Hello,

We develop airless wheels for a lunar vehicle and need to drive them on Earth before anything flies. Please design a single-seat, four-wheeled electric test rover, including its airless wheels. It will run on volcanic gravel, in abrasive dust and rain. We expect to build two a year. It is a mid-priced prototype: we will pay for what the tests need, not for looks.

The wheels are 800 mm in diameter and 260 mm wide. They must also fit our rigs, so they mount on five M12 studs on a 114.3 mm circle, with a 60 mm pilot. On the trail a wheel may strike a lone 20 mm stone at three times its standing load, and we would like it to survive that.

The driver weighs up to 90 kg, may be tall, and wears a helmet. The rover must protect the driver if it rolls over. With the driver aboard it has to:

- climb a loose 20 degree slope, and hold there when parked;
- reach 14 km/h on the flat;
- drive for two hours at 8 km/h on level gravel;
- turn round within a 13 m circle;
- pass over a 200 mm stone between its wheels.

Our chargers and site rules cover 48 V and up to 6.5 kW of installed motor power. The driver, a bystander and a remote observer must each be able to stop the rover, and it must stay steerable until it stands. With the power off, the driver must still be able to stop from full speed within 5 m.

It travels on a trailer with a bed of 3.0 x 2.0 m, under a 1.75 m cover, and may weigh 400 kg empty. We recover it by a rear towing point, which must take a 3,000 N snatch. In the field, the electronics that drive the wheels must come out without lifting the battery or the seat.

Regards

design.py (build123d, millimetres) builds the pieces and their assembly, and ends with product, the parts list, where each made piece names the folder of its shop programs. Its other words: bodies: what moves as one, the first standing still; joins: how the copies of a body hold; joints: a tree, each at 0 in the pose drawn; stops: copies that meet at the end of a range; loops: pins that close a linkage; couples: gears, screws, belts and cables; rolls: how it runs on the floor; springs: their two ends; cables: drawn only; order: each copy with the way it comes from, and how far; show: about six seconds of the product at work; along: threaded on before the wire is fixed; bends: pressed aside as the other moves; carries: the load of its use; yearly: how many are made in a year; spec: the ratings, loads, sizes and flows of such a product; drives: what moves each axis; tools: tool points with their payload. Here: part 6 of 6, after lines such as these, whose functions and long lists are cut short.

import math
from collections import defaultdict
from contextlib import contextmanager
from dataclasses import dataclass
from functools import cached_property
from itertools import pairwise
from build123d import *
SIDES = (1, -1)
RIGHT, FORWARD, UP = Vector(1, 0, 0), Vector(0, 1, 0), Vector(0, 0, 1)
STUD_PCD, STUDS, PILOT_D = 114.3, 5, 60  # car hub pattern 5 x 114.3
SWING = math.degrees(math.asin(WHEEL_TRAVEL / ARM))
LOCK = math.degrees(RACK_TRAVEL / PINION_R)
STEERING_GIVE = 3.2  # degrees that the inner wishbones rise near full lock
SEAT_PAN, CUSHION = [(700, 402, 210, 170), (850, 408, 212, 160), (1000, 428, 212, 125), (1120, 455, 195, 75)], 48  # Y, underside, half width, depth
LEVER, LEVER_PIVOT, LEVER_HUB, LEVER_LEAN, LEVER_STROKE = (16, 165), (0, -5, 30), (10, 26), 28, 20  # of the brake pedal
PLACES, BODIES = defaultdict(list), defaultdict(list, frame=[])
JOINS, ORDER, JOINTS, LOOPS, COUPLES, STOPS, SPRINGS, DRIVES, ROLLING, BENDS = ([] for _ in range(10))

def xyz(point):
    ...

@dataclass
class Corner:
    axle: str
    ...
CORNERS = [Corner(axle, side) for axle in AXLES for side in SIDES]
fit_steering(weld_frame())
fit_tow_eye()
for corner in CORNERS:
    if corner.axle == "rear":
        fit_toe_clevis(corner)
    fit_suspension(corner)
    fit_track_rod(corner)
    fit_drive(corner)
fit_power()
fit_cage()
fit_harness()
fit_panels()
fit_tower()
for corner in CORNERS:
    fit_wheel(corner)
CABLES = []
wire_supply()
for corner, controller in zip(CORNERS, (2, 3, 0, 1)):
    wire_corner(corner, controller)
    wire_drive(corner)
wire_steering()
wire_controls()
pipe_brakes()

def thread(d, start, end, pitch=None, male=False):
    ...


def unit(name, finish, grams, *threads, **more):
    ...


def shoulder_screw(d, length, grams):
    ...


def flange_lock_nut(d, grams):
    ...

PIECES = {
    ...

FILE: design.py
    "Button screw M6x16": {"bought": "ISO7380 M6x16", "finish": "stainless steel"},
    "Flanged screw M5x8": unit("button head screw with collar M5 x 8, stainless steel A2", "stainless steel", 2.6, thread(5, (0, 0, 0), (0, 0, -8), male=True)),
    "Shoulder screw 10x30": shoulder_screw(10, 30, 32.7),
    "Shoulder screw 10x40": shoulder_screw(10, 40, 38.9),
    "Shoulder screw 12x40": shoulder_screw(12, 40, 57.9),
    "Shoulder screw 16x50": shoulder_screw(16, 50, 130),
    "Bolt M12x240": unit("hexagon bolt with shank DIN 931 M12 x 240, 10.9, zinc flake", "zinc steel", 228, thread(12, (0, 0, -191), (0, 0, -240), male=True)),
    "Lock nut M6": {"bought": "ISO7040 M6"},
    "Lock nut M8": {"bought": "ISO7040 M8"},
    "Lock nut M12": {"bought": "ISO7040 M12"},
    "Flange lock nut M8": flange_lock_nut(8, 8),
    "Flange lock nut M10": flange_lock_nut(10, 14),
    "Flange lock nut M12": flange_lock_nut(12, 23),
    "Jam nut M12": {"bought": "ISO4035 M12"},
    "Wheel nut": unit("serrated flange nut M12, class 8, zinc plated, DIN 6923", "zinc steel", 22.3, thread(12, (0, 0, 0), (0, 0, 12))),
    "Washer M8": {"bought": "ISO7089 M8"},
    "Washer M12": {"bought": "ISO7089 M12"},
}


def bump(axle=None):
    """The wheels of that axle ride over a rock."""
    return {corner("suspension"): 0.9 * SWING * (corner.axle == axle) for corner in CORNERS}


def steer(side=0):
    """Toward that side. The kingpin's lean presses the inner wheel down, and its spring gives."""
    return {"steering": -0.9 * LOCK * side, **{Corner("front", s)("suspension"): STEERING_GIVE * (s == side) for s in SIDES}}


product = {
    "name": "Test rover for airless lunar wheels",
    "yearly": 2,
    "pieces": {name: piece if "bought" in piece else {"folder": name.lower().replace(" ", "_"), **piece} for name, piece in PIECES.items()},
    "bodies": dict(BODIES),
    "joins": JOINS,  # screws in tapped holes go in with thread-locker, and the faces of each drive's stack with sealant
    "joints": JOINTS,
    "loops": LOOPS,
    "couples": COUPLES,
    "stops": STOPS,
    "springs": SPRINGS,
    "bends": BENDS,
    "drives": DRIVES,
    "rolls": {"along": xyz(FORWARD), "wheels": ROLLING},
    "tools": [{"on": "Seat-1", "at": [0, SEAT_PAN[1][0], SEAT_PAN[1][1] + CUSHION], "payload_kg": 90}],
    "carries": [{"on": ["Seat-1"], "newtons": 900}],
    # Rails
    #   48 V, 200 A: battery, with its fuse -> isolator -> contactor -> fuse block
    #      50 A each: four wheel controllers -> junction box -> power plug -> motor (58 A rated and 107 A peak in the phases, on 10 mm2; 40 A from the battery)
    #      125 A: brake resistor (110 A, plus and minus on 35 mm2 each); its chopper takes what braking returns when the battery is full, cold or cut off
    #      20 A, ahead of the contactor: steering controller -> steering motor; without it the hand wheel still steers
    #      5 A, ahead of the contactor: converter
    #   12 V, 5 A: converter -> left conduit -> vehicle board, safety relay, data logger and radio
    #   24 V, 5 A: converter -> contacts of the safety relay -> release line -> safe torque off and brake supply of each wheel controller -> signal plug -> brake (0.83 A); without it the brakes are on
    #      converter -> the relay's delayed contact -> delayed release line -> safe torque off of the steering controller, so that the rover steers until it stands
    #   5 V: each wheel controller -> signal plug -> encoder board, Hall sensors and thermistor; steering controller -> torque and angle sensor; vehicle board -> each of the four pedal sensors
    # Signals
    #   CAN: vehicle board -> right conduit -> five controllers; vehicle board -> data logger and radio
    #   Pedals: two channels each, of opposite slope; where they disagree, the rover brakes to a stop
    #   Brake pedal: its first travel asks the motors to brake; the master cylinder works the four discs, with or without power, and latches nothing
    #   Drive station: key and reset -> safety relay; forward and reverse -> its terminals -> vehicle board
    #   Antenna -> coaxial lead -> radio
    #   Stop loop, two channels: drive station, stop station and radio, in series at the safety relay -> contactor coil and the 24 V rail
    "cables": CABLES,
    "order": ORDER,
    "show": [
        {"move": {"roll": 900}, "seconds": 1.2},
        {"move": {"roll": 1300, **bump("front")}, "seconds": 0.6},
        {"move": {"roll": 1700, **bump("rear")}, "seconds": 0.7},
        {"move": {"roll": 2000, **bump(), "brake pedal": 0.7 * LEVER_STROKE}, "seconds": 0.6},
        {"move": steer(-1), "seconds": 0.7},
        {"move": steer(), "seconds": 0.6},
        {"move": {**steer(1), "brake pedal": 0}, "seconds": 0.7},
        {"move": {"roll": 0, **steer()}, "seconds": 1.6},
    ],
    "spec": {
        "grams": 325000,
        "volts": 48,
        "watts": 6500,
        "mates": [["Hub-1", f"PCD {STUD_PCD}"]],
        "loads": [{"on": "Tow eye-1", "newtons": 3000, "way": xyz(-FORWARD)}],  # a snatch; the loose 20 degree slope takes 2,100 N
    },
}
